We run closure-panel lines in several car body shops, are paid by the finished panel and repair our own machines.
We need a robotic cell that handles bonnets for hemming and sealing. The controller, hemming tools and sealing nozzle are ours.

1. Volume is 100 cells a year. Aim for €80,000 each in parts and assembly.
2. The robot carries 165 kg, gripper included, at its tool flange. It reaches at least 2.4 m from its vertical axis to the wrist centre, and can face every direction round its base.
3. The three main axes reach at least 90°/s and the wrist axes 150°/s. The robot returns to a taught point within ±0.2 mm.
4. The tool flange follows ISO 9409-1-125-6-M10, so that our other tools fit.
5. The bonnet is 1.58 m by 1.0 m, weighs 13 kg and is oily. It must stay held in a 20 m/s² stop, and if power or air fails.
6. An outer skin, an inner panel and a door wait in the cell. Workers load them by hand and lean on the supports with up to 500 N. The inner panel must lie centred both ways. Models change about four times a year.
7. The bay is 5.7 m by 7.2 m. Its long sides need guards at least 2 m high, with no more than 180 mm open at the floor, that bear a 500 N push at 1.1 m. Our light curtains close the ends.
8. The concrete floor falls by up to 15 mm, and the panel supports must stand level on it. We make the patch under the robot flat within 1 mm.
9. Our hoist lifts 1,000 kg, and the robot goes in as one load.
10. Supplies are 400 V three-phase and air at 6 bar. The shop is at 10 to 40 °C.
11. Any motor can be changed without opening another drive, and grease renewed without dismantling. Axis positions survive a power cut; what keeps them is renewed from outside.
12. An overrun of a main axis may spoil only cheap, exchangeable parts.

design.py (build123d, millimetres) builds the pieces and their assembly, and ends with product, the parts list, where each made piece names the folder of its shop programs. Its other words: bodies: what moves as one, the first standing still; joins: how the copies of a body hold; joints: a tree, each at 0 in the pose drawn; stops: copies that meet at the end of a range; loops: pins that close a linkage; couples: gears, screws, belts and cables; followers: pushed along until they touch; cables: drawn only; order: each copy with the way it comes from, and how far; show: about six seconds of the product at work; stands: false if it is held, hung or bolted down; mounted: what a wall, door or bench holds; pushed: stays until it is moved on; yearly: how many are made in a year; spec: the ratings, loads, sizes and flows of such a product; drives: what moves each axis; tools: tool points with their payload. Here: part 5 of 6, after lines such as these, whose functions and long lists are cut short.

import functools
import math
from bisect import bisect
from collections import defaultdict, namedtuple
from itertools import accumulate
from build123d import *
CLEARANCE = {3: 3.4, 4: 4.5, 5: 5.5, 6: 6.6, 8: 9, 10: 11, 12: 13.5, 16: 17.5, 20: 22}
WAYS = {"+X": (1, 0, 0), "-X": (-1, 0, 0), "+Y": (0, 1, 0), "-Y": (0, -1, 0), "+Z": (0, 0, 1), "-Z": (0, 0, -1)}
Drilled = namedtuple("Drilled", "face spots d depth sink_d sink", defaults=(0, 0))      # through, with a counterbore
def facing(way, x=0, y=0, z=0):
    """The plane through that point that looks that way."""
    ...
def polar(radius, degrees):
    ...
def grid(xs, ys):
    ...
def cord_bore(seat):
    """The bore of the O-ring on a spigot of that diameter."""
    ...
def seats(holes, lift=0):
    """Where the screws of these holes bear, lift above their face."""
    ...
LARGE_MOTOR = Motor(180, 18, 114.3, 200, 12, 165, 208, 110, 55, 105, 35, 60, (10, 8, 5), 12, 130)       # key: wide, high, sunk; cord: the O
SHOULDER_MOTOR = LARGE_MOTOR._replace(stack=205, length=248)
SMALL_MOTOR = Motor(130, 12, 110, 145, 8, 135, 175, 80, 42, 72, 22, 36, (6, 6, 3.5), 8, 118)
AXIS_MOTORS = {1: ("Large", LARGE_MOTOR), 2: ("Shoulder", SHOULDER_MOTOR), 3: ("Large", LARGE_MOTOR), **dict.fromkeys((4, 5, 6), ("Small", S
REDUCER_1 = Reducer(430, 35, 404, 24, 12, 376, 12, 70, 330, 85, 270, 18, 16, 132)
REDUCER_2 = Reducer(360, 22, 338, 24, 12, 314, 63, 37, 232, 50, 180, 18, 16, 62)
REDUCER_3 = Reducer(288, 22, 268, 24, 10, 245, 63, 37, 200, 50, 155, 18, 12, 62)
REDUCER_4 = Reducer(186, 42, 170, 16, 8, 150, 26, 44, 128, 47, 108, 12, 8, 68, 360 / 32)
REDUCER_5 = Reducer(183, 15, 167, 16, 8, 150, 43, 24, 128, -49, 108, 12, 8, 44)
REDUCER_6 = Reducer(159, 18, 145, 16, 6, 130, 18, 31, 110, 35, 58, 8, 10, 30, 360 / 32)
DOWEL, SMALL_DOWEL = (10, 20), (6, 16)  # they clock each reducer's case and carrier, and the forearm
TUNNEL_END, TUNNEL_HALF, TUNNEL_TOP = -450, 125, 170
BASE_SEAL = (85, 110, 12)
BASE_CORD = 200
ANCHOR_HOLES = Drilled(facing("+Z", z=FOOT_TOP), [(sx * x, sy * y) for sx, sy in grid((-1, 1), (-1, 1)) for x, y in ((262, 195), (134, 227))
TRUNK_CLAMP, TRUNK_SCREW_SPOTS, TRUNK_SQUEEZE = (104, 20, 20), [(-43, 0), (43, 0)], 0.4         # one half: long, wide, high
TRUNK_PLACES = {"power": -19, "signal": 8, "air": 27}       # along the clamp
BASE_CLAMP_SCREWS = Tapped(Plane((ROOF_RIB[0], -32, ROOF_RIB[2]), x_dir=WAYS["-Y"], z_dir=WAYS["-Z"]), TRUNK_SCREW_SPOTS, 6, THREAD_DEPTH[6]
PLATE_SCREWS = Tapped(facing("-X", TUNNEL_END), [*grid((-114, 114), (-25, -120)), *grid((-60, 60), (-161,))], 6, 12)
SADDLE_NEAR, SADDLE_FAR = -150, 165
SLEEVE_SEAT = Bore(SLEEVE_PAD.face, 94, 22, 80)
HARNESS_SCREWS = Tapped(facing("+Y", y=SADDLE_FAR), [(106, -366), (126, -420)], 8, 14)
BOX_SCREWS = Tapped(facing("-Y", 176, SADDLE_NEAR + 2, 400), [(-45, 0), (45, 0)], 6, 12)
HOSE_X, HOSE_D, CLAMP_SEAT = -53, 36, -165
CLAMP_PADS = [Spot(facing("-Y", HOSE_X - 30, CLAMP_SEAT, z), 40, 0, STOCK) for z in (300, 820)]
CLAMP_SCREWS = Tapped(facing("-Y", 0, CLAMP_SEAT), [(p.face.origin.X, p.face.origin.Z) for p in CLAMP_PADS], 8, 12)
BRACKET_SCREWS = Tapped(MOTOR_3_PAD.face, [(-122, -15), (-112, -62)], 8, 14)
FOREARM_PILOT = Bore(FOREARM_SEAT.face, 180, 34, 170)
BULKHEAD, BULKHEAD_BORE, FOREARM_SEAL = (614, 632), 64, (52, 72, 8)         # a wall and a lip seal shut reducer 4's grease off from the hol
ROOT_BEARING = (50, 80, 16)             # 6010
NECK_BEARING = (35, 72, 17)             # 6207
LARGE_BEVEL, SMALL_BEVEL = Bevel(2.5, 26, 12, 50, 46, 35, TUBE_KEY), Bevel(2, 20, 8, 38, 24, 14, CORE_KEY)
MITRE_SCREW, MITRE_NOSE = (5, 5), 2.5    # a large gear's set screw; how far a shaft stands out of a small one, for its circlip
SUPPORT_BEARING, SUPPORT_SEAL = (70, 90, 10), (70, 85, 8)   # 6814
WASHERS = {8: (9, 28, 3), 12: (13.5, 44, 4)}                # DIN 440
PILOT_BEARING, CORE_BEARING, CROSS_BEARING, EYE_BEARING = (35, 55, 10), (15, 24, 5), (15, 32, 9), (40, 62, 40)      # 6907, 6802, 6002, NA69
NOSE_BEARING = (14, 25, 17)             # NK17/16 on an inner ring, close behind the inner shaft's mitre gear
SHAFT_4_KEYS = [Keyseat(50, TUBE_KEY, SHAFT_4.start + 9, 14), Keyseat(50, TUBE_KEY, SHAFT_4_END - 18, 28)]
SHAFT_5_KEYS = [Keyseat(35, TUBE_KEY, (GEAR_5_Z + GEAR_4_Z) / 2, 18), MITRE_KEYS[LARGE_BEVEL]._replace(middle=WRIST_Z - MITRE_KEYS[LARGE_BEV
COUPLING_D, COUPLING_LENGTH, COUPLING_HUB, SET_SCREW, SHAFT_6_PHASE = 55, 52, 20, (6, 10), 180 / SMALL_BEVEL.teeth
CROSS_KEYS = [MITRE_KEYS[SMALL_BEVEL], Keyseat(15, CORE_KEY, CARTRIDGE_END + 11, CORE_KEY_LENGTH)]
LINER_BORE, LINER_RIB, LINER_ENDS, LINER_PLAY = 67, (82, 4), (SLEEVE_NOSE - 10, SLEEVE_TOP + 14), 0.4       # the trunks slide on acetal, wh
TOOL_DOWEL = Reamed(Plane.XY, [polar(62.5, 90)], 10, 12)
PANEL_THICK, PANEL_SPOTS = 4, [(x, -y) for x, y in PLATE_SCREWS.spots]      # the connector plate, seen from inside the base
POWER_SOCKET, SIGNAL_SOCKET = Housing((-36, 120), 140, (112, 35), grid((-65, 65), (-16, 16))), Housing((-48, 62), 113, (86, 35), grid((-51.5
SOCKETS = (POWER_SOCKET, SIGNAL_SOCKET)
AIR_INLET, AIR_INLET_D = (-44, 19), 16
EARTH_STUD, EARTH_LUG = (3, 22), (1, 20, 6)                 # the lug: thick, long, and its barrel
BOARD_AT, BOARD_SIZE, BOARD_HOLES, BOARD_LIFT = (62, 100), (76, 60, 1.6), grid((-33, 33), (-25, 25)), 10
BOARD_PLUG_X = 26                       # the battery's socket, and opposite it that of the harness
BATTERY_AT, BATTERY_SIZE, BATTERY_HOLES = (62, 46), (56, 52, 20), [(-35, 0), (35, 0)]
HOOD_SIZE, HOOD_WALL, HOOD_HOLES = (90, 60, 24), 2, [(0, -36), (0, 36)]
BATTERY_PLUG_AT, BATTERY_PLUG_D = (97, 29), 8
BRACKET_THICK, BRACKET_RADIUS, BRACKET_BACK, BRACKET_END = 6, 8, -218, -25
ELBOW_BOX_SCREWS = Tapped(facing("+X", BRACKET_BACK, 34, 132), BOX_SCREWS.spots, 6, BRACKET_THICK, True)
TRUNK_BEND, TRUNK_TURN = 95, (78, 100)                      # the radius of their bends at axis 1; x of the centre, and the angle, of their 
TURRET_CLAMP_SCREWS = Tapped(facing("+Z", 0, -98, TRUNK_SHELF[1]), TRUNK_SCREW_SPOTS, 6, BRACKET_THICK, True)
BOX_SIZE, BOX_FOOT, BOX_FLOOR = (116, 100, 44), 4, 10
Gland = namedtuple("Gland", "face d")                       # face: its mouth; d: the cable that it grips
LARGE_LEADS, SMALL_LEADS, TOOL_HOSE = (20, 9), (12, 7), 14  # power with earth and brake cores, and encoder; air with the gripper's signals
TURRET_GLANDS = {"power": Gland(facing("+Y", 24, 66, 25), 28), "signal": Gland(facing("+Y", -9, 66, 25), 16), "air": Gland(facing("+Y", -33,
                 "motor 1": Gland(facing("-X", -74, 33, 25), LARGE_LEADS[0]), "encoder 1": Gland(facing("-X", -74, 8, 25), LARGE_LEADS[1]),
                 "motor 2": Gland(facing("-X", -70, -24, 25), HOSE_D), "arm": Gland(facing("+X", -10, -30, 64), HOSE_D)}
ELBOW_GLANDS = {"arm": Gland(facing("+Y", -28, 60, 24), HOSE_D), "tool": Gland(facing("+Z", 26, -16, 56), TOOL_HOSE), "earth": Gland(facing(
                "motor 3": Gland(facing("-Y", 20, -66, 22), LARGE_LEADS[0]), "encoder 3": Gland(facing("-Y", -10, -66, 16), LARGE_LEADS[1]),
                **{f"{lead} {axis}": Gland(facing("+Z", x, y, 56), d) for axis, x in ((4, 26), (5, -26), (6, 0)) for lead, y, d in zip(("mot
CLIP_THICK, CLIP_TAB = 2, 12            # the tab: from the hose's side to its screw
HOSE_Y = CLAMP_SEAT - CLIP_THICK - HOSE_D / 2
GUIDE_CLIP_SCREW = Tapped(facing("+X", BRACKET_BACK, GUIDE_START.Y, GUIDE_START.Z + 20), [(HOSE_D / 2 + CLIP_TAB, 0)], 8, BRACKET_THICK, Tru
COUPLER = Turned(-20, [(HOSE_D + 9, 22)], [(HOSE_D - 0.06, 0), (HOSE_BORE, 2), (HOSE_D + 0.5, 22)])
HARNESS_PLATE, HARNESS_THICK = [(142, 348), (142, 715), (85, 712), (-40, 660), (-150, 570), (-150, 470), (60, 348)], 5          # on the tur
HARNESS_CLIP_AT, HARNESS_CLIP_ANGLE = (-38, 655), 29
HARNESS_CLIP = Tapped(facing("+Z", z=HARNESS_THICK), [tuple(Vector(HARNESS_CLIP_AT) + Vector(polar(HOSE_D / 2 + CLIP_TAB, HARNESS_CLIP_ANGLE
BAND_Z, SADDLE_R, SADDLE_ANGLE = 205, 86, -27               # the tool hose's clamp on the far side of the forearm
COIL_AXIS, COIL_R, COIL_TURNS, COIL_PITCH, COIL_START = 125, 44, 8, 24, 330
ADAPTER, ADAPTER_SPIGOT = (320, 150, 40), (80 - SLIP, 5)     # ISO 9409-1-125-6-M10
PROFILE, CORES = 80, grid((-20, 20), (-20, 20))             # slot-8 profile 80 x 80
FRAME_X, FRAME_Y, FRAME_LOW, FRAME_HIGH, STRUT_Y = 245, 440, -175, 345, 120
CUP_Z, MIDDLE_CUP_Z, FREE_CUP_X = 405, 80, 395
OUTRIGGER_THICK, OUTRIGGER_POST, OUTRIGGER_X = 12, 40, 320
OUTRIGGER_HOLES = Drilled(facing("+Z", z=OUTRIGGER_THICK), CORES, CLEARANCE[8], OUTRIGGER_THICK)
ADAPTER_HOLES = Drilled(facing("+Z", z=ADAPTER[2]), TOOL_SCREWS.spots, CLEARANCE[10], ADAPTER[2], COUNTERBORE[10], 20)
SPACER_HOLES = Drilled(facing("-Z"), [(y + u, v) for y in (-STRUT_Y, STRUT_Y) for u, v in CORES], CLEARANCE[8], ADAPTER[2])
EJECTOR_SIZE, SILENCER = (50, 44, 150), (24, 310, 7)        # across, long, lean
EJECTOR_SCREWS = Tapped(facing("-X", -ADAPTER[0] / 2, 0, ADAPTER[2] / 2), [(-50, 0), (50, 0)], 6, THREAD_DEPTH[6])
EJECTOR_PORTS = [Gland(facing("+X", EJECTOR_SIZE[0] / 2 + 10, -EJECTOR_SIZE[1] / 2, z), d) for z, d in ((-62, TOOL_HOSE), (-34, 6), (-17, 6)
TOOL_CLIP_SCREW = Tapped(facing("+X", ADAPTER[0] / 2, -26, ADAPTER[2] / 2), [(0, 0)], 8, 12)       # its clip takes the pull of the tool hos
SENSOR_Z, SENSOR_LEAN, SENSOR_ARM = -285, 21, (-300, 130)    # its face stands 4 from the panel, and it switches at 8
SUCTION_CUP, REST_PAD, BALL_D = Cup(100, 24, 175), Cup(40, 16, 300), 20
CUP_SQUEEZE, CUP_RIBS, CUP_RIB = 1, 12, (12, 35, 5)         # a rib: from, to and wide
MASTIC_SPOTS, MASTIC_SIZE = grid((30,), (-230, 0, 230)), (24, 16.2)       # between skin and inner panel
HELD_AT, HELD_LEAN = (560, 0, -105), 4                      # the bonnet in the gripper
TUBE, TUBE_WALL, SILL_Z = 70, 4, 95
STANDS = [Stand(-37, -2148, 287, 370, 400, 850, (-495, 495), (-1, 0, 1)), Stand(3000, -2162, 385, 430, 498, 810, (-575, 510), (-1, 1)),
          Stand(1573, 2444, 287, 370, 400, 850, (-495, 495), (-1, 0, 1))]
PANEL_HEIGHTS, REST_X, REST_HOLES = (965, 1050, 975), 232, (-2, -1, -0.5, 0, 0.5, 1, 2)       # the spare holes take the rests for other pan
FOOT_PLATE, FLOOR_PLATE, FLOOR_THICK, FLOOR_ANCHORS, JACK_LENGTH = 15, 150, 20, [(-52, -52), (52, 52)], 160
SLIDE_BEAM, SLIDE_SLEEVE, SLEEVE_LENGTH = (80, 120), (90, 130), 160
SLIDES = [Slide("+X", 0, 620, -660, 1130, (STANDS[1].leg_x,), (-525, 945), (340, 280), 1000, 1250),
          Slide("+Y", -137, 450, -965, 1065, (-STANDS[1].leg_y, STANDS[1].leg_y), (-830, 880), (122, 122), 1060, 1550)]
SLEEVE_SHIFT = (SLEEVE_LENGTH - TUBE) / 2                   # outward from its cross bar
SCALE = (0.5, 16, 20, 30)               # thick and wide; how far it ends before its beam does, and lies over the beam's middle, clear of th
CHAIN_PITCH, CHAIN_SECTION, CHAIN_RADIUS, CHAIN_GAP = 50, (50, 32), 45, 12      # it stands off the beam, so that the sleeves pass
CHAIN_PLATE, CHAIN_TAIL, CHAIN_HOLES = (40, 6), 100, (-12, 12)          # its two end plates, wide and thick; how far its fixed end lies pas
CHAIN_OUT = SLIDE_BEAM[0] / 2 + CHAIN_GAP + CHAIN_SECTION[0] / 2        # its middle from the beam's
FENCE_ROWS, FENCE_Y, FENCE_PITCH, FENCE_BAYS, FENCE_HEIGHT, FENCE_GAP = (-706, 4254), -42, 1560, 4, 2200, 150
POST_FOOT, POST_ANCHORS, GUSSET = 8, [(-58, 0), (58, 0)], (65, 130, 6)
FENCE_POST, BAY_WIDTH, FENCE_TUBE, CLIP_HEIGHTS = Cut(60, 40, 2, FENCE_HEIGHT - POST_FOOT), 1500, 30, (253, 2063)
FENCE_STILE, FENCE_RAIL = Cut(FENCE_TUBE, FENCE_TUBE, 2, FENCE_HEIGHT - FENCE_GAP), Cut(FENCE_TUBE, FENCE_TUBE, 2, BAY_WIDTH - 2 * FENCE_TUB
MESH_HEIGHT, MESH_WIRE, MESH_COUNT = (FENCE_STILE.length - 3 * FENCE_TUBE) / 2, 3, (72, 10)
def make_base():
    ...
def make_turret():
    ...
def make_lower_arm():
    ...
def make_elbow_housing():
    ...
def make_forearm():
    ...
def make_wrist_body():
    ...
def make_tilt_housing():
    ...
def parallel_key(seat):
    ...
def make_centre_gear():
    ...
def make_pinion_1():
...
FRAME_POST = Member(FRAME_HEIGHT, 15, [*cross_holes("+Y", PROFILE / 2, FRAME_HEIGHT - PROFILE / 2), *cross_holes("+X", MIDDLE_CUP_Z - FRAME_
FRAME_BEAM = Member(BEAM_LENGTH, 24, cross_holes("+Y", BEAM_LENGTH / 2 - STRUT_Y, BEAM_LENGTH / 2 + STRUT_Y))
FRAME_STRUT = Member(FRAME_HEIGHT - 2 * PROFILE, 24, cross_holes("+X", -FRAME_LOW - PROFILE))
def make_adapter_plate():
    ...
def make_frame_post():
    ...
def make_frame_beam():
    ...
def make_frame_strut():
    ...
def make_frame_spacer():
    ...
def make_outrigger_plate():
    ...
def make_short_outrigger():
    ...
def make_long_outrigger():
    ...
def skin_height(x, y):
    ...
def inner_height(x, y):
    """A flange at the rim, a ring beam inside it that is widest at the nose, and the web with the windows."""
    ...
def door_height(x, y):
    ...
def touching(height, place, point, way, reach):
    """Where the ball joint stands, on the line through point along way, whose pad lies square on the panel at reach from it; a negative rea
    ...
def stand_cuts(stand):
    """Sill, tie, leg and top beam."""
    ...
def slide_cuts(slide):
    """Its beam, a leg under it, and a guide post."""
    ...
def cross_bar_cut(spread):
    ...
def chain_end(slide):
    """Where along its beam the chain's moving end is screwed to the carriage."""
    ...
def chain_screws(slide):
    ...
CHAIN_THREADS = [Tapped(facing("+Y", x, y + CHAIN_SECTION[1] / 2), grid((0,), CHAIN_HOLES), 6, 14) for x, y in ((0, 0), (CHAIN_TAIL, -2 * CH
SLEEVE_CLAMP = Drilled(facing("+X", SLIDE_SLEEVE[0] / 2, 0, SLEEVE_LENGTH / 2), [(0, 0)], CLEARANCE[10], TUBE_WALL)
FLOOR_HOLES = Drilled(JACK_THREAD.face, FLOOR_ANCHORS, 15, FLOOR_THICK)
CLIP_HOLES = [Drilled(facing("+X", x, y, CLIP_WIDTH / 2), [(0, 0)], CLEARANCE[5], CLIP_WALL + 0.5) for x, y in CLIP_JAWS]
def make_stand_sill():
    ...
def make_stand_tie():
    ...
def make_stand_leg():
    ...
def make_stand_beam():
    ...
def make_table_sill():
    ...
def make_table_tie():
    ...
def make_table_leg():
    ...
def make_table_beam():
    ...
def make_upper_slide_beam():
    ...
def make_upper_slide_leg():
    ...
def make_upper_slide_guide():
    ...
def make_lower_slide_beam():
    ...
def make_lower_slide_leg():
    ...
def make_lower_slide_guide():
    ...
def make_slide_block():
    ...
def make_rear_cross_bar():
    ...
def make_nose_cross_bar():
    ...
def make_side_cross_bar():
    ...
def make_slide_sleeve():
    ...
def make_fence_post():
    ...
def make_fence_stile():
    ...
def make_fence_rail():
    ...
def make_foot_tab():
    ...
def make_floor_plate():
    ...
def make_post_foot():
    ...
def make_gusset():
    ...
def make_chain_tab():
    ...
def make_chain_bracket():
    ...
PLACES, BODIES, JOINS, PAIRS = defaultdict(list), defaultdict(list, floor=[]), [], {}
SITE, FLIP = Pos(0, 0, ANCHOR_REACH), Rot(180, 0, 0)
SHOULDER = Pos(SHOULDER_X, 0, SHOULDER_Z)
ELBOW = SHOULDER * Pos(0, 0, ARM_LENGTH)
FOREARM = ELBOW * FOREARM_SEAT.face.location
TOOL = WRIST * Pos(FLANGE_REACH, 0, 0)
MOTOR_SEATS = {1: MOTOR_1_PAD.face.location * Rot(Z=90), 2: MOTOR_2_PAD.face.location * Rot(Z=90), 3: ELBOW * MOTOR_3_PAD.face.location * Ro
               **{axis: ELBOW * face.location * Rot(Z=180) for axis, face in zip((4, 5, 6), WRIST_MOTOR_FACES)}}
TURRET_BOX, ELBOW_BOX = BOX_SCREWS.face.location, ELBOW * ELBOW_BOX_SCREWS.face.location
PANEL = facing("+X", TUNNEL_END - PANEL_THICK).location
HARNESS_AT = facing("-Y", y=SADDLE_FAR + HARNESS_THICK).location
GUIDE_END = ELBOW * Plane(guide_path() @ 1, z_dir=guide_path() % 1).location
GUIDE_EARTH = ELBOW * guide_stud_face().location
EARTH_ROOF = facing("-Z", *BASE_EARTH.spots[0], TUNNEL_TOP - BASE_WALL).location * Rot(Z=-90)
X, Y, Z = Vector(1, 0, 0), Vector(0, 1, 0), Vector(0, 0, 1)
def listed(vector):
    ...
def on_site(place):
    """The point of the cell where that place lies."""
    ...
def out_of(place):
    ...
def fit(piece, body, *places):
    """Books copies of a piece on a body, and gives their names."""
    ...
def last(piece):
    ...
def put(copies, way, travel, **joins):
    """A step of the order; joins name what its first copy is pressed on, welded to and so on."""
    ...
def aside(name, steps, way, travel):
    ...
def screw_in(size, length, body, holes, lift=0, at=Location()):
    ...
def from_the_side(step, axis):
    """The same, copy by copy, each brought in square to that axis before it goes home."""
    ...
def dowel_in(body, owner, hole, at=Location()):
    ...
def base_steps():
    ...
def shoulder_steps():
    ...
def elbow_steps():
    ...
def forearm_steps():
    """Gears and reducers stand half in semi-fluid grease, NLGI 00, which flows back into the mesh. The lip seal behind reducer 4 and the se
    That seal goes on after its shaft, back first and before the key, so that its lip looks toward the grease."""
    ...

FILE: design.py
def panel_steps():
    board, stud, battery, one = PANEL * Pos(*BOARD_AT, BOARD_LIFT), PANEL * Pos(*EARTH_STUD), PANEL * Pos(*BATTERY_AT) * FLIP, Drilled(Plane.XY, [(0, 0)], 0, 0)
    from_outside = lambda holes: holes._replace(face=facing("-Z"), spots=[(x, -y) for x, y in holes.spots])
    panel = [{"put": fit("Connector plate", "floor", PANEL)},
             *[put(fit("Standoff", "floor", PANEL * Pos(x, y)), -X, 15, press="Connector plate-1") for x, y in STANDOFF_HOLES.spots],
             *[put(fit(name, "floor", PANEL * Pos(*housing.at) * FLIP), -X, 30) for name, housing in zip(("Power socket", "Socket"), SOCKETS)],
             screw_in(4, 8, "floor", from_outside(SOCKET_THREADS), 4, PANEL),
             put(fit("Air inlet", "floor", PANEL * Pos(*AIR_INLET) * FLIP), -X, 30), put(fit("Thin nut M16", "floor", PANEL * Pos(*AIR_INLET, PANEL_THICK)), X, 25),
             screw_in(6, 12, "floor", one, 0, stud * FLIP), put(fit("Earth lug", "floor", stud * Pos(0, 0, PANEL_THICK)), X, 15),
             put(fit("Earth nut", "floor", stud * Pos(0, 0, PANEL_THICK + EARTH_LUG[0])), X, 15),
             put(fit("Backup board", "floor", board), X, 15), screw_in(3, 8, "floor", Drilled(Plane.XY, BOARD_HOLES, 0, 0), BOARD_SIZE[2], board),
             put(fit("Battery plug", "floor", PANEL * Pos(*BATTERY_PLUG_AT) * FLIP), -X, 20, press="Connector plate-1")]
    return [put(fit("Earth lug", "floor", EARTH_ROOF), -Z, 15), screw_in(6, 12, "floor", one, EARTH_LUG[0], EARTH_ROOF),
            *aside("connector plate", panel, -X, 40), screw_in(6, 12, "floor", PLATE_SCREWS, PANEL_THICK),
            put(fit("Battery", "floor", battery), -X, 25), screw_in(4, 8, "floor", from_outside(BATTERY_THREADS), 4, PANEL),
            put(fit("Battery cover", "floor", battery), -X, 30), screw_in(4, 6, "floor", from_outside(HOOD_THREADS), HOOD_WALL, PANEL)]


def clip_steps(name, body, hole, at, turned, length):
    """A clip on one screw; turned is the way from that to its hose."""
    place = at * seats(hole)[0] * Rot(Z=turned)
    return [put(fit(name, body, place), out_of(place), 20), screw_in(8, length, body, hole, 2 * CLIP_THICK, at)]


def harness_steps():
    clip, screw = clip_steps("Guide clip", "elbow", GUIDE_CLIP_SCREW, ELBOW, 180, 10)
    guide = [{"put": fit("Hose guide", "elbow", ELBOW)}, put(fit("Earth stud", "elbow", GUIDE_EARTH), Y, 15, weld="Hose guide-1"), put(clip["put"], -Z, 60, clamp="Hose guide-1"),
             {"put": fit("Guide liner", "elbow", ELBOW), "in_place": "threaded"}, put(fit("Hose coupling", "elbow", GUIDE_END), -Y, 30, press="Hose guide-1"),
             put(fit("Earth lug", "elbow", GUIDE_EARTH), Y, 15), put(fit("Earth nut", "elbow", GUIDE_EARTH * Pos(0, 0, EARTH_LUG[0])), Y, 15)]
    JOINS.append([last("Guide liner"), "Hose guide-1", "glue"])
    bracket = [{"put": fit("Elbow bracket", "elbow", ELBOW)}, put(fit("Elbow box", "elbow", ELBOW_BOX), X, 20), screw_in(6, 16, "elbow", ELBOW_BOX_SCREWS, BOX_FLOOR, ELBOW),
               *aside("hose guide", guide, Z, 100), screw]
    plate = [{"put": fit("Harness plate", "turret", HARNESS_AT)}, *clip_steps("Hose clip", "turret", HARNESS_CLIP, HARNESS_AT, HARNESS_CLIP_ANGLE + 90, 10)]
    band = {"put": fit("Band clamp", "elbow", FOREARM * Pos(0, 0, BAND_Z) * Rot(Z=SADDLE_ANGLE)), "in_place": "wound"}
    JOINS.append([band["put"][0], "Forearm-1", "clamp"])
    return [put(fit("Turret box", "turret", TURRET_BOX), -Y, 30), screw_in(6, 20, "turret", BOX_SCREWS, BOX_FLOOR),
            *aside("harness plate", plate, Y, 60), screw_in(8, 16, "turret", HARNESS_SCREWS, HARNESS_THICK),
            *aside("elbow box", bracket, -X, 200), screw_in(8, 16, "elbow", BRACKET_SCREWS, BRACKET_THICK, ELBOW),
            put(fit("Hose clip", "lower arm", *[SHOULDER * pad.face.location for pad in CLAMP_PADS]), -Y, 20), screw_in(8, 14, "lower arm", CLAMP_SCREWS, 2 * CLIP_THICK, SHOULDER), band]


HELD = TOOL * Pos(*HELD_AT) * Rot(Y=-90 - HELD_LEAN)
ADAPTER_AT = TOOL * facing("+X").location
EJECTOR_AT = TOOL * Pos(ADAPTER[2] / 2, -ADAPTER[0] / 2)
SENSOR_AT = TOOL * Pos(OUTRIGGER_X, -FRAME_Y - OUTRIGGER_POST / 2, SENSOR_Z)
STEMS = []


def ball_joint(name, cup, body, pad, way, faces, middle=0):
    """A stem through a hole along way, with a nut on each of the two faces, and its rubber on the ball."""
    stem = Plane(pad.position, z_dir=way).location
    far, near = (Plane(pad.position + way * (face - pad.position.dot(way)), z_dir=way * side).location for face, side in zip(faces, (-1, 1)))
    unit = [{"put": fit(f"{name} stem", body, stem) + fit(f"{name} rubber", body, pad)}, put(fit("Thin nut M16", body, near), -way, cup.stem)]
    STEMS.append(stem)
    behind = (far.position - pad.position).dot(way) + cup.stem      # how far the stem stands out
    side = Y * math.copysign(100, pad.position.Y - middle)
    return [*aside(last(f"{name} stem"), unit, way, cup.stem), {"put": fit("Thin nut M16", body, far), "path": [listed(way * -round(behind + 5)), listed(side)]}]


def through(member, at):
    """The screws that pass through a profile into the end of the next, on washers that bridge its slots."""
    for holes in (holes for holes in member.holes if holes.d == CLEARANCE[8]):
        yield put(fit("Washer 8", "flange", *[at * seat for seat in seats(holes)]), out_of(at * holes.face.location), 10)
        yield screw_in(8, 100, "flange", holes, WASHERS[8][2], at)


def gripper_steps():
    front, reach = TOOL.position.X, SUCTION_CUP.height - CUP_SQUEEZE
    struts = [TOOL * Pos(FRAME_X, y, FRAME_LOW + PROFILE) for y in (-STRUT_Y, STRUT_Y)]
    steps = [{"put": fit("Adapter plate", "flange", ADAPTER_AT)}, put(fit("Frame spacer", "flange", *[ADAPTER_AT * Pos(y, 0, ADAPTER[2]) for y in (-STRUT_Y, STRUT_Y)]), X, 20),
             screw_in(8, 60, "flange", SPACER_HOLES, 0, ADAPTER_AT), put(fit("Frame strut", "flange", *struts), X, 20), *[step for at in struts for step in through(FRAME_STRUT, at)]]
    for side, z in ((1, FRAME_HIGH), (-1, FRAME_LOW)):
        beam = TOOL * Plane((FRAME_X, side * BEAM_LENGTH / 2, z - side * PROFILE / 2), x_dir=X, z_dir=-side * Y).location
        steps += [put(fit("Frame beam", "flange", beam), side * Z, 20), *through(FRAME_BEAM, beam)]
    for side in (-1, 1):
        post = TOOL * Pos(FRAME_X, side * FRAME_Y, FRAME_LOW) * Rot(Z=90 - 90 * side)
        steps += [put(fit("Frame post", "flange", post), side * Y, 20), *through(FRAME_POST, post)]
        for name, up, z in (("Short outrigger", 1, FRAME_HIGH), ("Long outrigger", -1, FRAME_LOW)):
            plate = TOOL * facing("+Z" if up > 0 else "-Z", FRAME_X, side * FRAME_Y, z).location
            weldment = [{"put": fit("Outrigger plate", "flange", plate)}, put(fit(name, "flange", plate * Pos(OUTRIGGER_X - FRAME_X, 0, OUTRIGGER_THICK)), up * Z, 20, weld=last("Outrigger plate"))]
            steps += [*aside(last(name), weldment, up * Z, 20), screw_in(8, 25, "flange", OUTRIGGER_HOLES, 0, plate)]
        for z, x, width in ((-CUP_Z, OUTRIGGER_X, OUTRIGGER_POST), (MIDDLE_CUP_Z, FRAME_X, PROFILE), (CUP_Z, OUTRIGGER_X, OUTRIGGER_POST)):
            free = TOOL * facing("+X", FREE_CUP_X, side * FRAME_Y, z).location      # the upper pair, for a larger panel, is on the ejector's second circuit and shut off
            steps += ball_joint("Cup", SUCTION_CUP, "flange", free if z == CUP_Z else touching(skin_height, HELD, free.position, X, reach), X, (front + x - width / 2, front + x + width / 2))
    steps += [*clip_steps("Tool hose clip", "flange", TOOL_CLIP_SCREW, ADAPTER_AT, 180, 14), put(fit("Ejector", "flange", EJECTOR_AT), -Y, 20), screw_in(6, 55, "flange", EJECTOR_SCREWS, EJECTOR_SIZE[1], ADAPTER_AT),
              put(fit("Panel sensor", "flange", SENSOR_AT), -Y, 20), screw_in(8, 50, "flange", Drilled(facing("-Y"), [(0, 0)], 0, 0), 36, SENSOR_AT)]
    bonnet = [{"put": fit("Bonnet skin", "flange", HELD)}]
    for x, y in MASTIC_SPOTS:
        pad = touching(skin_height, HELD, (HELD * Pos(x, y)).position, out_of(HELD), 0.5 - MASTIC_SIZE[1])
        bonnet.append(put(fit("Mastic", "flange", pad), X, 20, glue=["Bonnet skin-1", "Bonnet inner-1"]))
    bonnet.append(put(fit("Bonnet inner", "flange", HELD), X, 250))
    return [dowel_in("flange", "Tool flange-1", TOOL_DOWEL._replace(depth=DOWEL[1] / 2), ADAPTER_AT), *aside("gripper", steps, X, 30),
            screw_in(10, 35, "flange", ADAPTER_HOLES, -ADAPTER_HOLES.sink, ADAPTER_AT), *aside("bonnet", bonnet, X, 30)]


def lying(way, x, y, z):
    """A tube that starts at that point and runs that way, with its height upright."""
    return facing(way, x, y, z).location


def plugs(name, owner, place, length, ends=(0, 1)):
    return [put(fit(name, "floor", at), out_of(at), 20, press=owner) for at in [(place * FLIP, place * Pos(0, 0, length))[end] for end in ends]]


def slide_steps(slide, name, at, feet):
    """feet: the tubes that its legs stand on. Gives what is welded to the stand, and what is fitted after painting."""
    beam_cut, leg_cut, guide_cut = slide_cuts(slide)
    point = (lambda s, t, z: (s, slide.across + t, z)) if slide.along == "+X" else (lambda s, t, z: (slide.across + t, s, z))
    across, way, beam = "+Y" if slide.along == "+X" else "+X", Vector(WAYS[slide.along]), at * lying(slide.along, *point(slide.start, 0, slide.z))
    if slide.along == "+Y":
        beam = at * Plane(point(slide.start, 0, slide.z), x_dir=-X, z_dir=Y).location
    welded = [put(fit(f"{name} slide leg", "floor", at * Pos(*point(s, 0, SILL_Z + TUBE))), Z, 20, weld=foot) for s, foot in zip(slide.legs, feet)]
    if name == "Upper":
        welded.append(put(fit("Slide block", "floor", at * Pos(SLIDES[1].across, 0, SLIDES[1].z + SLIDE_BEAM[1] / 2)), Z, 20, weld=last("Lower slide beam")))
    welded.append(put(fit(f"{name} slide beam", "floor", beam), Z, 20, weld=[step["put"][0] for step in welded]))
    scale = beam * Pos(SLIDE_BEAM[0] / 2, SCALE[3], -slide.start)       # in the 2 that the sleeves leave on their clamp's side
    fitted, top = [put(fit(f"{name} scale", "floor", scale), Plane(beam).x_dir, 20, glue=last(f"{name} slide beam"))], slide.z + SLIDE_BEAM[1] / 2 + TUBE_WALL
    chain = beam * Plane((-CHAIN_OUT, 2 * CHAIN_RADIUS - (SLIDE_BEAM[1] + CHAIN_SECTION[1]) / 2 - CHAIN_PLATE[1], chain_end(slide)), x_dir=Z, z_dir=-X).location
    tab, bracket = (chain * holes.face.location for holes in CHAIN_THREADS)
    for side, s, spread in zip((-1, 1), slide.bars, slide.spreads):
        sleeve, bar_name = beam * Pos(1, -1, s + side * SLEEVE_SHIFT - slide.start - SLEEVE_LENGTH / 2), {340: "Rear", 280: "Nose", 122: "Side"}[spread] + " cross bar"
        bar = at * lying(across, *point(s, -spread - TUBE / 2, top + TUBE / 2))
        carriage = [{"put": fit("Slide sleeve", "floor", sleeve)}, put(fit(bar_name, "floor", bar), Z, 20, weld=last("Slide sleeve"))]
        guides = [at * Pos(*point(s, t, top + TUBE)) for t in (-spread, spread)]
        carriage += [put(fit(f"{name} slide guide", "floor", guide), Z, 20, weld=last(bar_name)) for guide in guides]
        nut = sleeve * SLEEVE_CLAMP.face.location
        carriage.append(put(fit("Weld nut", "floor", nut), out_of(nut), 15, weld=last("Slide sleeve")))
        if side > 0:
            carriage.append(put(fit("Chain tab", "floor", tab), out_of(chain), 15, weld=last("Slide sleeve")))
        carriage += [step for guide, made in zip(guides, carriage[2:]) for step in plugs("Guide cap", made["put"], guide, guide_cut.length, [1])]
        fitted += [*aside(last("Slide sleeve"), carriage + plugs("Tube plug", last(bar_name), bar, cross_bar_cut(spread).length), side * way, 290), screw_in(10, 20, "floor", SLEEVE_CLAMP, 14, sleeve)]
    return welded, [*fitted, put(fit("Chain bracket", "floor", bracket), -Z, 20), screw_in(6, 12, "floor", chain_screws(slide), CHAIN_PLATE[1], beam),
                    {"put": fit("Cable chain" if name == "Upper" else "Long cable chain", "floor", chain), "path": [listed(out_of(chain) * 60), listed(way * 1800)]},
                    *(screw_in(6, 16, "floor", holes, CHAIN_PLATE[1], chain) for holes in CHAIN_THREADS), *plugs("Beam plug", last(f"{name} slide beam"), beam, beam_cut.length)]


def stand_steps(stand, name, panel, height, place):
    at, (sill_cut, tie_cut, _, beam_cut), middle = Pos(stand.x, stand.y), stand_cuts(stand), SILL_Z + TUBE / 2
    sill_at = [at * lying("+X", -sill_cut.length / 2, side * stand.leg_y, middle) for side in (-1, 1)]
    sills = fit(f"{name} sill", "floor", *sill_at)
    ties = [put(fit(f"{name} tie", "floor", at * lying("+Y", side * stand.leg_x, -tie_cut.length / 2, middle)), Z, 80, weld=sills) for side in (-1, 1)]
    steps, later = [{"put": sills}, *ties], [step for sill, p in zip(sills, sill_at) for step in plugs("Tube plug", sill, p, sill_cut.length)]
    for slide, level, feet in zip(SLIDES[::-1], ("Lower", "Upper"), (sills, ties[1]["put"])) if name == "Table" else ():
        welded, fitted = slide_steps(slide, level, at, feet)
        steps, later = steps + welded, later + fitted
    for row in stand.rows:
        legs = [put(fit(f"{name} leg", "floor", at * Pos(side * stand.leg_x, row * stand.leg_y, SILL_Z + TUBE)), Z, 20, weld=sills[row > 0] if row else tie["put"]) for side, tie in zip((-1, 1), ties)]
        beam = at * lying("+X", stand.beam[0], row * stand.leg_y, stand.top + TUBE / 2)
        steps += [*legs, put(fit(f"{name} beam", "floor", beam), Z, 20, weld=[leg["put"][0] for leg in legs])]
        later += plugs("Tube plug", last(f"{name} beam"), beam, beam_cut.length)
    plates, under = [], SILL_Z - FOOT_PLATE
    for side, row in grid((-1, 1), (-1, 1)):
        foot = at * Pos(side * stand.foot_x, row * stand.leg_y) * Rot(Z=90 - 90 * side)
        steps.append(put(fit("Foot tab", "floor", foot * Pos(0, 0, under)), -Z, 20, weld=sills[row > 0]))
        jack = [{"put": fit("Jack screw", "floor", foot * Pos(0, 0, JACK_LENGTH + 1))}, put(fit("Nut M20", "floor", foot * Pos(0, 0, SILL_Z)), -Z, 120)]
        later += [*aside(last("Jack screw"), jack, Z, 110), put(fit("Nut M20", "floor", foot * Pos(0, 0, under) * FLIP), -Z, 90),
                  put(fit("Nut M20", "floor", foot * Pos(0, 0, FLOOR_THICK)), -Z, 45)]
        plates.append(Pos(foot.position))
    later.append(put(fit("Floor plate", "floor", *plates), -Z, 25))
    pads, reach = [], (REST_PAD.height - 0.5) * -out_of(place).Z
    for x, row in grid((-REST_X, REST_X), (-1, 1)):
        later += ball_joint("Rest", REST_PAD, "floor", touching(height, place, (at * Pos(x, row * stand.leg_y)).position, Z, reach), Z, (stand.top, stand.top + TUBE), stand.y)
        pads.append(last("Rest rubber"))
    return [*aside(last(f"{name} sill"), steps + later, Z, 20), put(fit("Anchor M12", "floor", *[plate * seat for plate in plates for seat in seats(FLOOR_HOLES)]), Z, 50),
            put(fit(panel, "floor", place), Z, 30, rests=pads)]

def fence_steps(x):
    steps, clips = [], []
    for k in range(FENCE_BAYS + 1):
        at = Pos(x, FENCE_Y + (k - FENCE_BAYS / 2) * FENCE_PITCH)
        post = [{"put": fit("Post foot", "floor", at)}, put(fit("Fence post", "floor", at * Pos(0, 0, POST_FOOT)), Z, 20, weld=last("Post foot"))]
        post += [put(fit("Gusset", "floor", at * Rot(Z=turned) * facing("+X", -GUSSET[2] / 2, FENCE_POST.h / 2, POST_FOOT).location), Z + Y * side, 20, weld=[last("Post foot"), last("Fence post")])
                 for turned, side in ((0, 1), (180, -1))]
        post += [put(fit("Fence clip", "floor", at * Pos(0, 0, z)), Z, FENCE_HEIGHT + 10 - z, clamp=last("Fence post")) for z in CLIP_HEIGHTS]
        clips.append([step["put"][0] for step in post[-2:]])
        post += [screw_in(5, 70, "floor", CLIP_HOLES[0], 0, at * Pos(0, 0, z)) for z in CLIP_HEIGHTS]
        post += plugs("Post plug", last("Fence post"), at * Pos(0, 0, POST_FOOT), FENCE_POST.length, [1])
        steps += [*aside(last("Fence post"), post, Z, 20), put(fit("Anchor M10", "floor", *[at * Pos(u, v, POST_FOOT) for u, v in POST_ANCHORS]), Z, 40)]
    for k in range(FENCE_BAYS):
        at, pitch = Pos(x, FENCE_Y + (k + 0.5 - FENCE_BAYS / 2) * FENCE_PITCH, FENCE_GAP), MESH_HEIGHT + FENCE_TUBE
        stiles = fit("Fence stile", "floor", *[at * Pos(0, side * (BAY_WIDTH - FENCE_TUBE) / 2) for side in (-1, 1)])
        rails = [put(fit("Fence rail", "floor", at * lying("+Y", 0, -FENCE_RAIL.length / 2, FENCE_TUBE / 2 + n * pitch)), X, 25, weld=stiles) for n in range(3)]
        meshes = [put(fit("Mesh", "floor", at * facing("+X", -MESH_WIRE / 2, 0, FENCE_TUBE + MESH_HEIGHT / 2 + n * pitch).location), X, 25, weld=rails[n]["put"] + rails[n + 1]["put"]) for n in range(2)]
        JOINS.extend([clip, stile, "clamp"] for stile, pair in zip(stiles, clips[k:]) for clip in pair)
        steps += aside(stiles[0], [{"put": stiles}, *rails, *meshes], Z, FENCE_HEIGHT - FENCE_GAP + 10)
        steps += [screw_in(5, 40, "floor", holes, 0, at * Pos(0, side * FENCE_PITCH / 2, z - FENCE_GAP)) for side, holes in zip((1, -1), CLIP_HOLES[1:]) for z in CLIP_HEIGHTS]
    return steps


LAID = [Pos(stand.x, stand.y, z) * turned for stand, z, turned in zip(STANDS, PANEL_HEIGHTS, (Rot(), Rot(Y=180), Rot()))]
ORDER = [*aside("arm", [*base_steps(), *shoulder_steps(), *elbow_steps(), *forearm_steps(), *panel_steps(), *harness_steps()], Z, 20),
         *from_the_side(put(fit("Anchor M20", "floor", *seats(ANCHOR_HOLES)), Z, 65), Axis.Z), *gripper_steps(),
         *stand_steps(STANDS[0], "Stand", "Bonnet skin", skin_height, LAID[0]), *stand_steps(STANDS[1], "Table", "Bonnet inner", inner_height, LAID[1]),
         *stand_steps(STANDS[2], "Stand", "Door", door_height, LAID[2]), *[step for x in FENCE_ROWS for step in fence_steps(x)]]


# ================================================================ cables
def mouth(body, at, outlet, way=1):
    """A cable's end at a plug or gland: it leaves there, or with way -1 it enters."""
    face = Plane(at * outlet.face.location)
    return [body, on_site(face.location), listed(face.z_dir * way)]


def via(body, point, direction, at=Location()):
    return [body, on_site(at * Pos(*point)), listed(Vector(direction).normalized())]


def cable(d, *through, finish=None):
    return {"d": d, "finish": finish or GREEN, "through": list(through)}


def plug(axis, body, k):
    return mouth(body, MOTOR_SEATS[axis], motor_plugs(AXIS_MOTORS[axis][1])[k], -1)


def bend(start, end):
    """These two points of a cable, and the middle of a round bend between them."""
    (a, u), (b, v) = ((Vector(point), Vector(direction)) for _, point, direction in (start, end))
    pull = (b - a).length / math.cos(math.radians(u.get_angle(v) / 4)) ** 2
    return [start, [end[0], listed((a + b) / 2 + (u - v) * pull / 8), listed(((b - a) * 6 - (u + v) * pull).normalized())], end]


def trunk(name, inlet, x, y):
    """From the connector plate through the base's clamp, up axis 1 at x, y, over into the turret's clamp, and round into the turret's box.
    The 850 between the clamps take the twist, and the lower arm with its lugs stays 35 clear, even past both stops."""
    gland, place, (centre, swing) = TURRET_GLANDS[name], TRUNK_PLACES[name], TRUNK_TURN
    low, high = (holes.face.from_local_coords((place, 0, TRUNK_CLAMP[2])) for holes in (BASE_CLAMP_SCREWS, TURRET_CLAMP_SCREWS))
    fixed, turning = ([via(body, middle + way * side * TRUNK_CLAMP[1] / 2, way) for side in (-1, 1)] for body, middle, way in (("floor", low, X), ("turret", high, -Y)))
    rise = bend(via("floor", (x - TRUNK_BEND, (y + low.Y) / 2, LINER_ENDS[0] - TRUNK_BEND), (1, 0.15, 0)), via("floor", (x, y, LINER_ENDS[0]), Z))
    outside = via("turret", Vector(centre, high.Y - TRUNK_CLAMP[1] / 2, high.Z) + Vector(polar(place - centre, swing)), polar(1, swing - 90))
    return cable(gland.d, via("floor", (TUNNEL_END - PANEL_THICK + 20, *inlet), X), *fixed, *rise, *bend(via("turret", (x, y, high.Z - TRUNK_BEND), Z), turning[0]),
                 *bend(turning[1], outside), *bend(outside, mouth("turret", TURRET_BOX, gland, -1))[1:])


def panel_cables():
    """The backup supply, and the earth leads to the plate and to the base."""
    on_panel = lambda x, y, depth, direction: via("floor", (x, y, depth), direction, PANEL)
    board_top, (x, y), (power_x, power_y) = BOARD_LIFT + 9, BATTERY_PLUG_AT, POWER_SOCKET.at
    cables = [cable(4, on_panel(BOARD_AT[0] - BOARD_PLUG_X, BOARD_AT[1], board_top, X), on_panel(12, 86, 55, (0, -1, -0.6)), on_panel(-12, SIGNAL_SOCKET.at[1], 20, -X), finish="black rubber"),
              cable(4, on_panel(EARTH_STUD[0], EARTH_STUD[1] + EARTH_LUG[1], PANEL_THICK + EARTH_LUG[2] / 2, Z), on_panel(EARTH_STUD[0], 80, 30, (1, 0, 1)),
                    on_panel(EARTH_STUD[0], 112, 44, Z), on_panel(EARTH_STUD[0], power_y + 12, 20, -X), finish=EARTH_COLOUR),
              cable(4, via("floor", (0, EARTH_LUG[1], EARTH_LUG[2] / 2), X, EARTH_ROOF), on_panel(-68, 131, 70, (0, -0.6, -1)), on_panel(power_x - 44, power_y - 8, 44, -X),
                    on_panel(power_x - 44, power_y - 8, 20, -X), finish=EARTH_COLOUR)]
    for pole, colour in ((1.25, "red rubber"), (-1.25, "black rubber")):
        cables += [cable(1.6, on_panel(BATTERY_AT[0] + BATTERY_SIZE[0] / 2, 64, pole - 13, (0, 1, -1)), on_panel(x, 46, pole - 13, -Z), on_panel(x, y + 5.5, pole - 13, -Z), finish=colour),
                   cable(1.6, on_panel(x, y - pole, 10, X), on_panel(x - 4, 65, 45 + pole, Z), on_panel(BOARD_AT[0] + BOARD_PLUG_X, BOARD_AT[1] + pole, board_top, -X), finish=colour)]
    return cables


def robot_cables():
    turret, elbow = (lambda name, at=at, body=body, glands=glands: mouth(body, at, glands[name]) for body, at, glands in (("turret", TURRET_BOX, TURRET_GLANDS), ("elbow", ELBOW_BOX, ELBOW_GLANDS)))
    clips = [via("lower arm", (HOSE_X, HOSE_Y - 0.5, z + step), Z, SHOULDER) for _, z in CLAMP_SCREWS.spots for step in (-30, 30)]
    along, hose_y = Vector(1, 0, 0).rotate(Axis.Y, -HARNESS_CLIP_ANGLE), SADDLE_FAR - CLIP_THICK - HOSE_D / 2 - 0.5
    on_plate = lambda s, y=0: via("turret", Vector(HARNESS_CLIP_AT[0], hose_y + y, HARNESS_CLIP_AT[1]) + along * s, along)
    detours = via("elbow", (-90, -59, 229), (-0.05, -1, 0.3), ELBOW), via("elbow", (-110, -60, 245), (0.5, -1, 0.5), ELBOW)      # motor 5's leads keep out of the lower arm's way
    return [trunk("power", POWER_SOCKET.at, -10, 12), trunk("signal", SIGNAL_SOCKET.at, 6, -7), trunk("air", AIR_INLET, 16, -18),
            cable(LARGE_LEADS[0], turret("motor 1"), via("turret", (-240, -165, 448), (-1, 0.05, 0.2)), via("turret", (-376, -80, 540), (0.05, 1, 0.6)), plug(1, "turret", 0)),
            cable(LARGE_LEADS[1], turret("encoder 1"), via("turret", (-160, -165, 412), -X), via("turret", (-345, -110, 545), (-0.15, 0.3, 1)), plug(1, "turret", 1)),
            cable(HOSE_D, turret("motor 2"), via("turret", (-175, -178, 370), (-1, 0.05, -0.05)), via("turret", (-342, -10, 402), (-0.1, 1, 0.35)), via("turret", (-242, 122, 515), (1, 0.05, 0.8)),
                  on_plate(-20), on_plate(20), on_plate(90)),
            cable(LARGE_LEADS[0], on_plate(90, -5), via("turret", (117, 183, 738), (0.8, 1, 0.05)), via("turret", (160, 325, 696), (0.7, 1, -0.7)), plug(2, "turret", 0)),
            cable(LARGE_LEADS[1], on_plate(90, 10), via("turret", (87, 190, 737), (0.65, 1, 0)), via("turret", (140, 350, 700), (0.85, 1, -0.55)), plug(2, "turret", 1)),
            cable(HOSE_D, turret("arm"), via("turret", (312, -202, 492), (0.3, 0.15, 1)), via("lower arm", (HOSE_X, -200, 140), Z, SHOULDER), *clips,
                  via("lower arm", (-55, -203, 930), (0, -0.25, 1), SHOULDER), via("elbow", (-56, -318, 221), Z, ELBOW), via("elbow", (-56, -285, 300), (0, 1, 1), ELBOW),
                  *(mouth("elbow", GUIDE_END, Gland(Plane.XY.offset(z), HOSE_D), -1) for _, z in COUPLER.inside[:0:-1])),
            cable(ELBOW_GLANDS["earth"].d, elbow("earth"), mouth("elbow", GUIDE_EARTH, Gland(facing("+Y", 0, EARTH_LUG[1], EARTH_LUG[2] / 2), 0), -1), finish=EARTH_COLOUR),
            cable(LARGE_LEADS[0], elbow("motor 3"), via("elbow", (-194, 132, -22), (0, 1, -0.15), ELBOW), via("elbow", (-197, 240, -4), Y, ELBOW), plug(3, "elbow", 0)),
            cable(LARGE_LEADS[1], elbow("encoder 3"), via("elbow", (-208, 110, -30), (0, 1, -0.1), ELBOW), via("elbow", (-215, 260, -24), Y, ELBOW), plug(3, "elbow", 1)),
            *(cable(d, elbow(f"{lead} {axis}"), *[detour] * (axis == 5), plug(axis, "elbow", k))
              for axis in (4, 5, 6) for k, (lead, d, detour) in enumerate(zip(("motor", "encoder"), SMALL_LEADS, detours)))]


def gripper_cables():
    """Air and signals along the far side of the forearm, vacuum from the ejector to each cup, and the sensor's lead."""
    guided = [via("elbow", (*polar(SADDLE_R, SADDLE_ANGLE), BAND_Z + step), X, FOREARM) for step in (-20, 20)]
    along = [via("elbow", (-20, 122, 166), X, ELBOW), via("elbow", (290, 125, 170), (1, -0.05, 0.1), ELBOW), *guided]
    coil = Plane(FOREARM * Rot(Z=SADDLE_ANGLE) * Pos(COIL_AXIS, 0, COIL_START))
    for degrees in range(270, 271 + 360 * COIL_TURNS, 45):
        heading = coil.from_local_coords((*polar(math.tau * COIL_R, degrees + 90), COIL_PITCH)) - coil.origin
        along.append(via("elbow", (*polar(COIL_R, degrees), COIL_PITCH * (degrees - 270) / 360), heading, coil.location))
    clipped = [via("flange", (ADAPTER[2] / 2 + step, (ADAPTER[0] + TOOL_HOSE) / 2 + CLIP_THICK + 0.5, TOOL_CLIP_SCREW.face.origin.Y - TOOL_HOSE / 2 - CLIP_TAB), X, TOOL) for step in (-15, 15)]
    loop = [via("elbow", (960, 125, 150), (1, 0.3, 0), ELBOW), *clipped, via("flange", (115, 95, -72), -Y, TOOL), via("flange", (120, -120, -62), -Y, TOOL)]
    cables = [cable(TOOL_HOSE, mouth("elbow", ELBOW_BOX, ELBOW_GLANDS["tool"]), *along, *loop, mouth("flange", EJECTOR_AT, EJECTOR_PORTS[0], -1))]
    ends = [(stem * Pos(0, 0, -SUCTION_CUP.stem)).position - TOOL.position for stem in STEMS[:6]]
    for k, (port, end) in enumerate(zip(EJECTOR_PORTS[1:], sorted(ends, key=lambda p: (round(p.Z), p.Y)))):
        x, z = 150 + 8 * k, math.copysign(56 + 8 * k, end.Z)
        way = [via("flange", (x, -190, z), Z * z + Y * 40, TOOL), via("flange", (x, 0, z * 1.2), Y, TOOL)] * (end.Y > 0)
        way += [via("flange", (x, end.Y * 0.93, end.Z * 0.5), (0, end.Y * 0.3, end.Z), TOOL)] * (abs(end.Z) > 2 * MIDDLE_CUP_Z)
        cables.append(cable(port.d, mouth("flange", EJECTOR_AT, port), *way, via("flange", tuple(end), X, TOOL), finish=WHITE))
    return [*cables, cable(4, via("flange", (-10, -18, 14), Z, SENSOR_AT), via("flange", (275, -482, -215), (-1, 0.2, 0.3), TOOL), via("flange", (190, -410, -195), Y, TOOL),
                           via("flange", (170, -260, -160), (-0.5, 1, 0.2), TOOL), via("flange", (60, -200, -135), (-1, 0.2, 0.6), TOOL),
                           via("flange", (14, -EJECTOR_SIZE[1] + 6, -EJECTOR_SIZE[2] / 2), Z, EJECTOR_AT), finish=WHITE)]


def copies(name, piece):
    return [SITE * place * piece for place in PLACES[name]]


if __name__ == "__main__":
    assembly = Compound(children=[
        *copies("Base", make_base()),  # Base
        *copies("Turret", make_turret()),  # Turret
        *copies("Lower arm", make_lower_arm()),  # Lower arm
        *copies("Elbow housing", make_elbow_housing()),  # Elbow housing
        *copies("Wrist body", make_wrist_body()),  # Wrist body
        *copies("Forearm", make_forearm()),  # Forearm
        *copies("Tilt housing", make_tilt_housing()),  # Tilt housing
        *copies("Centre gear", make_centre_gear()),  # Centre gear
        *copies("Pinion 1", make_pinion_1()),  # Pinion 1
        *copies("Pinion 4", make_pinion_4()),  # Pinion 4
        *copies("Pinion 5", make_pinion_5()),  # Pinion 5
        *copies("Gear 4", make_gear_4()),  # Gear 4
        *copies("Gear 5", make_gear_5()),  # Gear 5
        *copies("Side gear", make_side_gear()),  # Side gear
        *copies("Outer shaft", make_outer_shaft()),  # Outer shaft
        *copies("Middle shaft", make_middle_shaft()),  # Middle shaft
        *copies("Inner shaft", make_inner_shaft()),  # Inner shaft
        *copies("Cross shaft", make_cross_shaft()),  # Cross shaft
        *copies("Pivot pin", make_pivot_pin()),  # Pivot pin
        *copies("Stop pin", make_stop_pin()),  # Stop pin
        *copies("Stop lever", make_stop_lever()),  # Stop lever
        *copies("Tool flange", make_tool_flange()),  # Tool flange
        *copies("Bearing spacer", make_bearing_spacer()),  # Bearing spacer
        *copies("Cartridge", make_cartridge()),  # Cartridge
        *copies("Neck sleeve", make_neck_sleeve()),  # Neck sleeve
        *copies("Cable sleeve", make_cable_sleeve()),  # Cable sleeve
        *copies("Sleeve liner", make_sleeve_liner()),  # Sleeve liner
        *copies("Trunk bracket", make_trunk_bracket()),  # Trunk bracket
        *copies("Trunk clamp", make_trunk_clamp()),  # Trunk clamp
        *copies("Bearing retainer", make_bearing_retainer()),  # Bearing retainer
        *copies("Pin cap", make_pin_cap()),  # Pin cap
        *copies("Connector plate", make_connector_plate()),  # Connector plate
        *copies("Elbow bracket", make_elbow_bracket()),  # Elbow bracket
        *copies("Hose guide", make_hose_guide()),  # Hose guide
        *copies("Harness plate", make_harness_plate()),  # Harness plate
        *copies("Shoulder cover", make_shoulder_cover()),  # Shoulder cover
        *copies("Elbow cover", make_elbow_cover()),  # Elbow cover
        *copies("Side cover", make_side_cover()),  # Side cover
        *copies("Wrist cap", make_wrist_cap()),  # Wrist cap
        *copies("Backup board", make_backup_board()),  # Backup board
        *copies("Adapter plate", make_adapter_plate()),  # Adapter plate
        *copies("Outrigger plate", make_outrigger_plate()),  # Outrigger plate
        *copies("Short outrigger", make_short_outrigger()),  # Short outrigger
        *copies("Long outrigger", make_long_outrigger()),  # Long outrigger
        *copies("Frame post", make_frame_post()),  # Frame post
        *copies("Frame beam", make_frame_beam()),  # Frame beam
        *copies("Frame strut", make_frame_strut()),  # Frame strut
        *copies("Frame spacer", make_frame_spacer()),  # Frame spacer
        *copies("Stand sill", make_stand_sill()),  # Stand sill
        *copies("Stand tie", make_stand_tie()),  # Stand tie
        *copies("Stand leg", make_stand_leg()),  # Stand leg
        *copies("Stand beam", make_stand_beam()),  # Stand beam
        *copies("Table sill", make_table_sill()),  # Table sill
        *copies("Table tie", make_table_tie()),  # Table tie
        *copies("Table leg", make_table_leg()),  # Table leg
        *copies("Table beam", make_table_beam()),  # Table beam
        *copies("Foot tab", make_foot_tab()),  # Foot tab
        *copies("Floor plate", make_floor_plate()),  # Floor plate
        *copies("Slide sleeve", make_slide_sleeve()),  # Slide sleeve
        *copies("Slide block", make_slide_block()),  # Slide block
        *copies("Chain tab", make_chain_tab()),  # Chain tab
        *copies("Chain bracket", make_chain_bracket()),  # Chain bracket
        *copies("Upper slide beam", make_upper_slide_beam()),  # Upper slide beam
        *copies("Upper slide leg", make_upper_slide_leg()),  # Upper slide leg
        *copies("Upper slide guide", make_upper_slide_guide()),  # Upper slide guide
        *copies("Lower slide beam", make_lower_slide_beam()),  # Lower slide beam
        *copies("Lower slide leg", make_lower_slide_leg()),  # Lower slide leg
        *copies("Lower slide guide", make_lower_slide_guide()),  # Lower slide guide
        *copies("Rear cross bar", make_rear_cross_bar()),  # Rear cross bar
        *copies("Nose cross bar", make_nose_cross_bar()),  # Nose cross bar
        *copies("Side cross bar", make_side_cross_bar()),  # Side cross bar
        *copies("Fence post", make_fence_post()),  # Fence post
        *copies("Post foot", make_post_foot()),  # Post foot
        *copies("Gusset", make_gusset()),  # Gusset
        *copies("Fence stile", make_fence_stile()),  # Fence stile
        *copies("Fence rail", make_fence_rail()),  # Fence rail
        *copies("Large motor stator", motor_stator(LARGE_MOTOR)),  # Large motor stator
        *copies("Large motor rotor", motor_rotor(LARGE_MOTOR)),  # Large motor rotor
        *copies("Large motor brake", motor_brake(LARGE_MOTOR)),  # Large motor brake
        *copies("Large motor encoder", motor_encoder(LARGE_MOTOR)),  # Large motor encoder
        *copies("Shoulder motor stator", motor_stator(SHOULDER_MOTOR)),  # Shoulder motor stator
        *copies("Shoulder motor rotor", motor_rotor(SHOULDER_MOTOR)),  # Shoulder motor rotor
        *copies("Shoulder motor brake", motor_brake(SHOULDER_MOTOR)),  # Shoulder motor brake
        *copies("Shoulder motor encoder", motor_encoder(SHOULDER_MOTOR)),  # Shoulder motor encoder
        *copies("Small motor stator", motor_stator(SMALL_MOTOR)),  # Small motor stator
        *copies("Small motor rotor", motor_rotor(SMALL_MOTOR)),  # Small motor rotor
        *copies("Small motor brake", motor_brake(SMALL_MOTOR)),  # Small motor brake
        *copies("Small motor encoder", motor_encoder(SMALL_MOTOR)),  # Small motor encoder
        *copies("Reducer 1 case", reducer_case(REDUCER_1)),  # Reducer 1 case
        *copies("Reducer 1 carrier", reducer_carrier(REDUCER_1)),  # Reducer 1 carrier
        *copies("Reducer 1 input", reducer_input(REDUCER_1)),  # Reducer 1 input
        *copies("Reducer 2 case", reducer_case(REDUCER_2)),  # Reducer 2 case
        *copies("Reducer 2 carrier", reducer_carrier(REDUCER_2)),  # Reducer 2 carrier
        *copies("Reducer 2 input", reducer_input(REDUCER_2)),  # Reducer 2 input
        *copies("Reducer 3 case", reducer_case(REDUCER_3)),  # Reducer 3 case
        *copies("Reducer 3 carrier", reducer_carrier(REDUCER_3)),  # Reducer 3 carrier
        *copies("Reducer 3 input", reducer_input(REDUCER_3)),  # Reducer 3 input
        *copies("Reducer 4 case", reducer_case(REDUCER_4)),  # Reducer 4 case
        *copies("Reducer 4 carrier", reducer_carrier(REDUCER_4)),  # Reducer 4 carrier
        *copies("Reducer 4 input", reducer_input(REDUCER_4)),  # Reducer 4 input
        *copies("Reducer 5 case", reducer_case(REDUCER_5)),  # Reducer 5 case
        *copies("Reducer 5 carrier", reducer_carrier(REDUCER_5)),  # Reducer 5 carrier
        *copies("Reducer 5 input", reducer_input(REDUCER_5)),  # Reducer 5 input
        *copies("Reducer 6 case", reducer_case(REDUCER_6)),  # Reducer 6 case
        *copies("Reducer 6 carrier", reducer_carrier(REDUCER_6)),  # Reducer 6 carrier
        *copies("Reducer 6 input", reducer_input(REDUCER_6)),  # Reducer 6 input
        *copies("Bearing 6002 inner ring", inner_ring(CROSS_BEARING)),  # Bearing 6002 inner ring
        *copies("Bearing 6802 inner ring", inner_ring(CORE_BEARING)),  # Bearing 6802 inner ring
        *copies("Bearing 6010 inner ring", inner_ring(ROOT_BEARING)),  # Bearing 6010 inner ring
        *copies("Bearing 6207 inner ring", inner_ring(NECK_BEARING)),  # Bearing 6207 inner ring
        *copies("Bearing 6814 inner ring", inner_ring(SUPPORT_BEARING)),  # Bearing 6814 inner ring
        *copies("Bearing 6907 inner ring", inner_ring(PILOT_BEARING)),  # Bearing 6907 inner ring
        *copies("Needle bearing inner ring", needle_inner_ring(EYE_BEARING)),  # Needle bearing inner ring
        *copies("Nose bearing inner ring", needle_inner_ring(NOSE_BEARING)),  # Nose bearing inner ring
        *copies("Bearing 6002 outer ring", outer_ring(CROSS_BEARING)),  # Bearing 6002 outer ring
        *copies("Bearing 6802 outer ring", outer_ring(CORE_BEARING)),  # Bearing 6802 outer ring
        *copies("Bearing 6010 outer ring", outer_ring(ROOT_BEARING)),  # Bearing 6010 outer ring
        *copies("Bearing 6207 outer ring", outer_ring(NECK_BEARING)),  # Bearing 6207 outer ring
        *copies("Bearing 6814 outer ring", outer_ring(SUPPORT_BEARING)),  # Bearing 6814 outer ring
        *copies("Bearing 6907 outer ring", outer_ring(PILOT_BEARING)),  # Bearing 6907 outer ring
        *copies("Needle bearing outer ring", needle_outer_ring(EYE_BEARING)),  # Needle bearing outer ring
        *copies("Nose bearing outer ring", needle_outer_ring(NOSE_BEARING)),  # Nose bearing outer ring
        *copies("O-ring 371.2", o_ring(cord_bore(REDUCER_1.body_d))),  # O-ring 371.2
        *copies("O-ring 89.2", o_ring(cord_bore(SLEEVE_SEAT.d))),  # O-ring 89.2
        *copies("O-ring 200", o_ring(BASE_CORD)),  # O-ring 200
        *copies("O-ring 130", o_ring(LARGE_MOTOR.cord)),  # O-ring 130
        *copies("O-ring 309.2", o_ring(cord_bore(REDUCER_2.body_d))),  # O-ring 309.2
        *copies("O-ring 240.2", o_ring(cord_bore(REDUCER_3.body_d))),  # O-ring 240.2
        *copies("Key 8x5x28", parallel_key(SHAFT_4_KEYS[1])),  # Key 8x5x28
        *copies("O-ring 175.2", o_ring(cord_bore(FOREARM_PILOT.d))),  # O-ring 175.2
        *copies("Key 8x5x14", parallel_key(SHAFT_4_KEYS[0])),  # Key 8x5x14
        *copies("Key 8x5x18", parallel_key(SHAFT_5_KEYS[0])),  # Key 8x5x18
        *copies("O-ring 145.2", o_ring(cord_bore(REDUCER_4.body_d))),  # O-ring 145.2
        *copies("Key 5x5x20", parallel_key(CROSS_KEYS[1])),  # Key 5x5x20
        *copies("O-ring 125.2", o_ring(cord_bore(REDUCER_6.body_d))),  # O-ring 125.2
        *copies("O-ring 118", o_ring(SMALL_MOTOR.cord)),  # O-ring 118
        *copies("Large mitre gear", mitre_gear(LARGE_BEVEL)),  # Large mitre gear
        *copies("Mitre set screw", set_screw(*MITRE_SCREW)),  # Mitre set screw
        *copies("Small mitre gear", mitre_gear(SMALL_BEVEL)),  # Small mitre gear
        *copies("Shim 14", shim(14)),  # Shim 14
        *copies("Shim 35", shim(35)),  # Shim 35
        *copies("Shim 56", shim(56)),  # Shim 56
        *copies("Circlip 14", circlip(14)),  # Circlip 14
        *copies("Circlip 15", circlip(15)),  # Circlip 15
        *copies("Circlip 35", circlip(35)),  # Circlip 35
        *copies("Coupling", make_coupling()),  # Coupling
        *copies("Set screw", set_screw(*SET_SCREW)),  # Set screw
        *copies("Washer 8", washer(8)),  # Washer 8
        *copies("Washer 12", washer(12)),  # Washer 12
        *copies("Base seal", lip_seal(BASE_SEAL)),  # Base seal
        *copies("Support seal", lip_seal(SUPPORT_SEAL)),  # Support seal
        *copies("Forearm seal", lip_seal(FOREARM_SEAL)),  # Forearm seal
        *copies("Sealing cap", sealing_cap()),  # Sealing cap
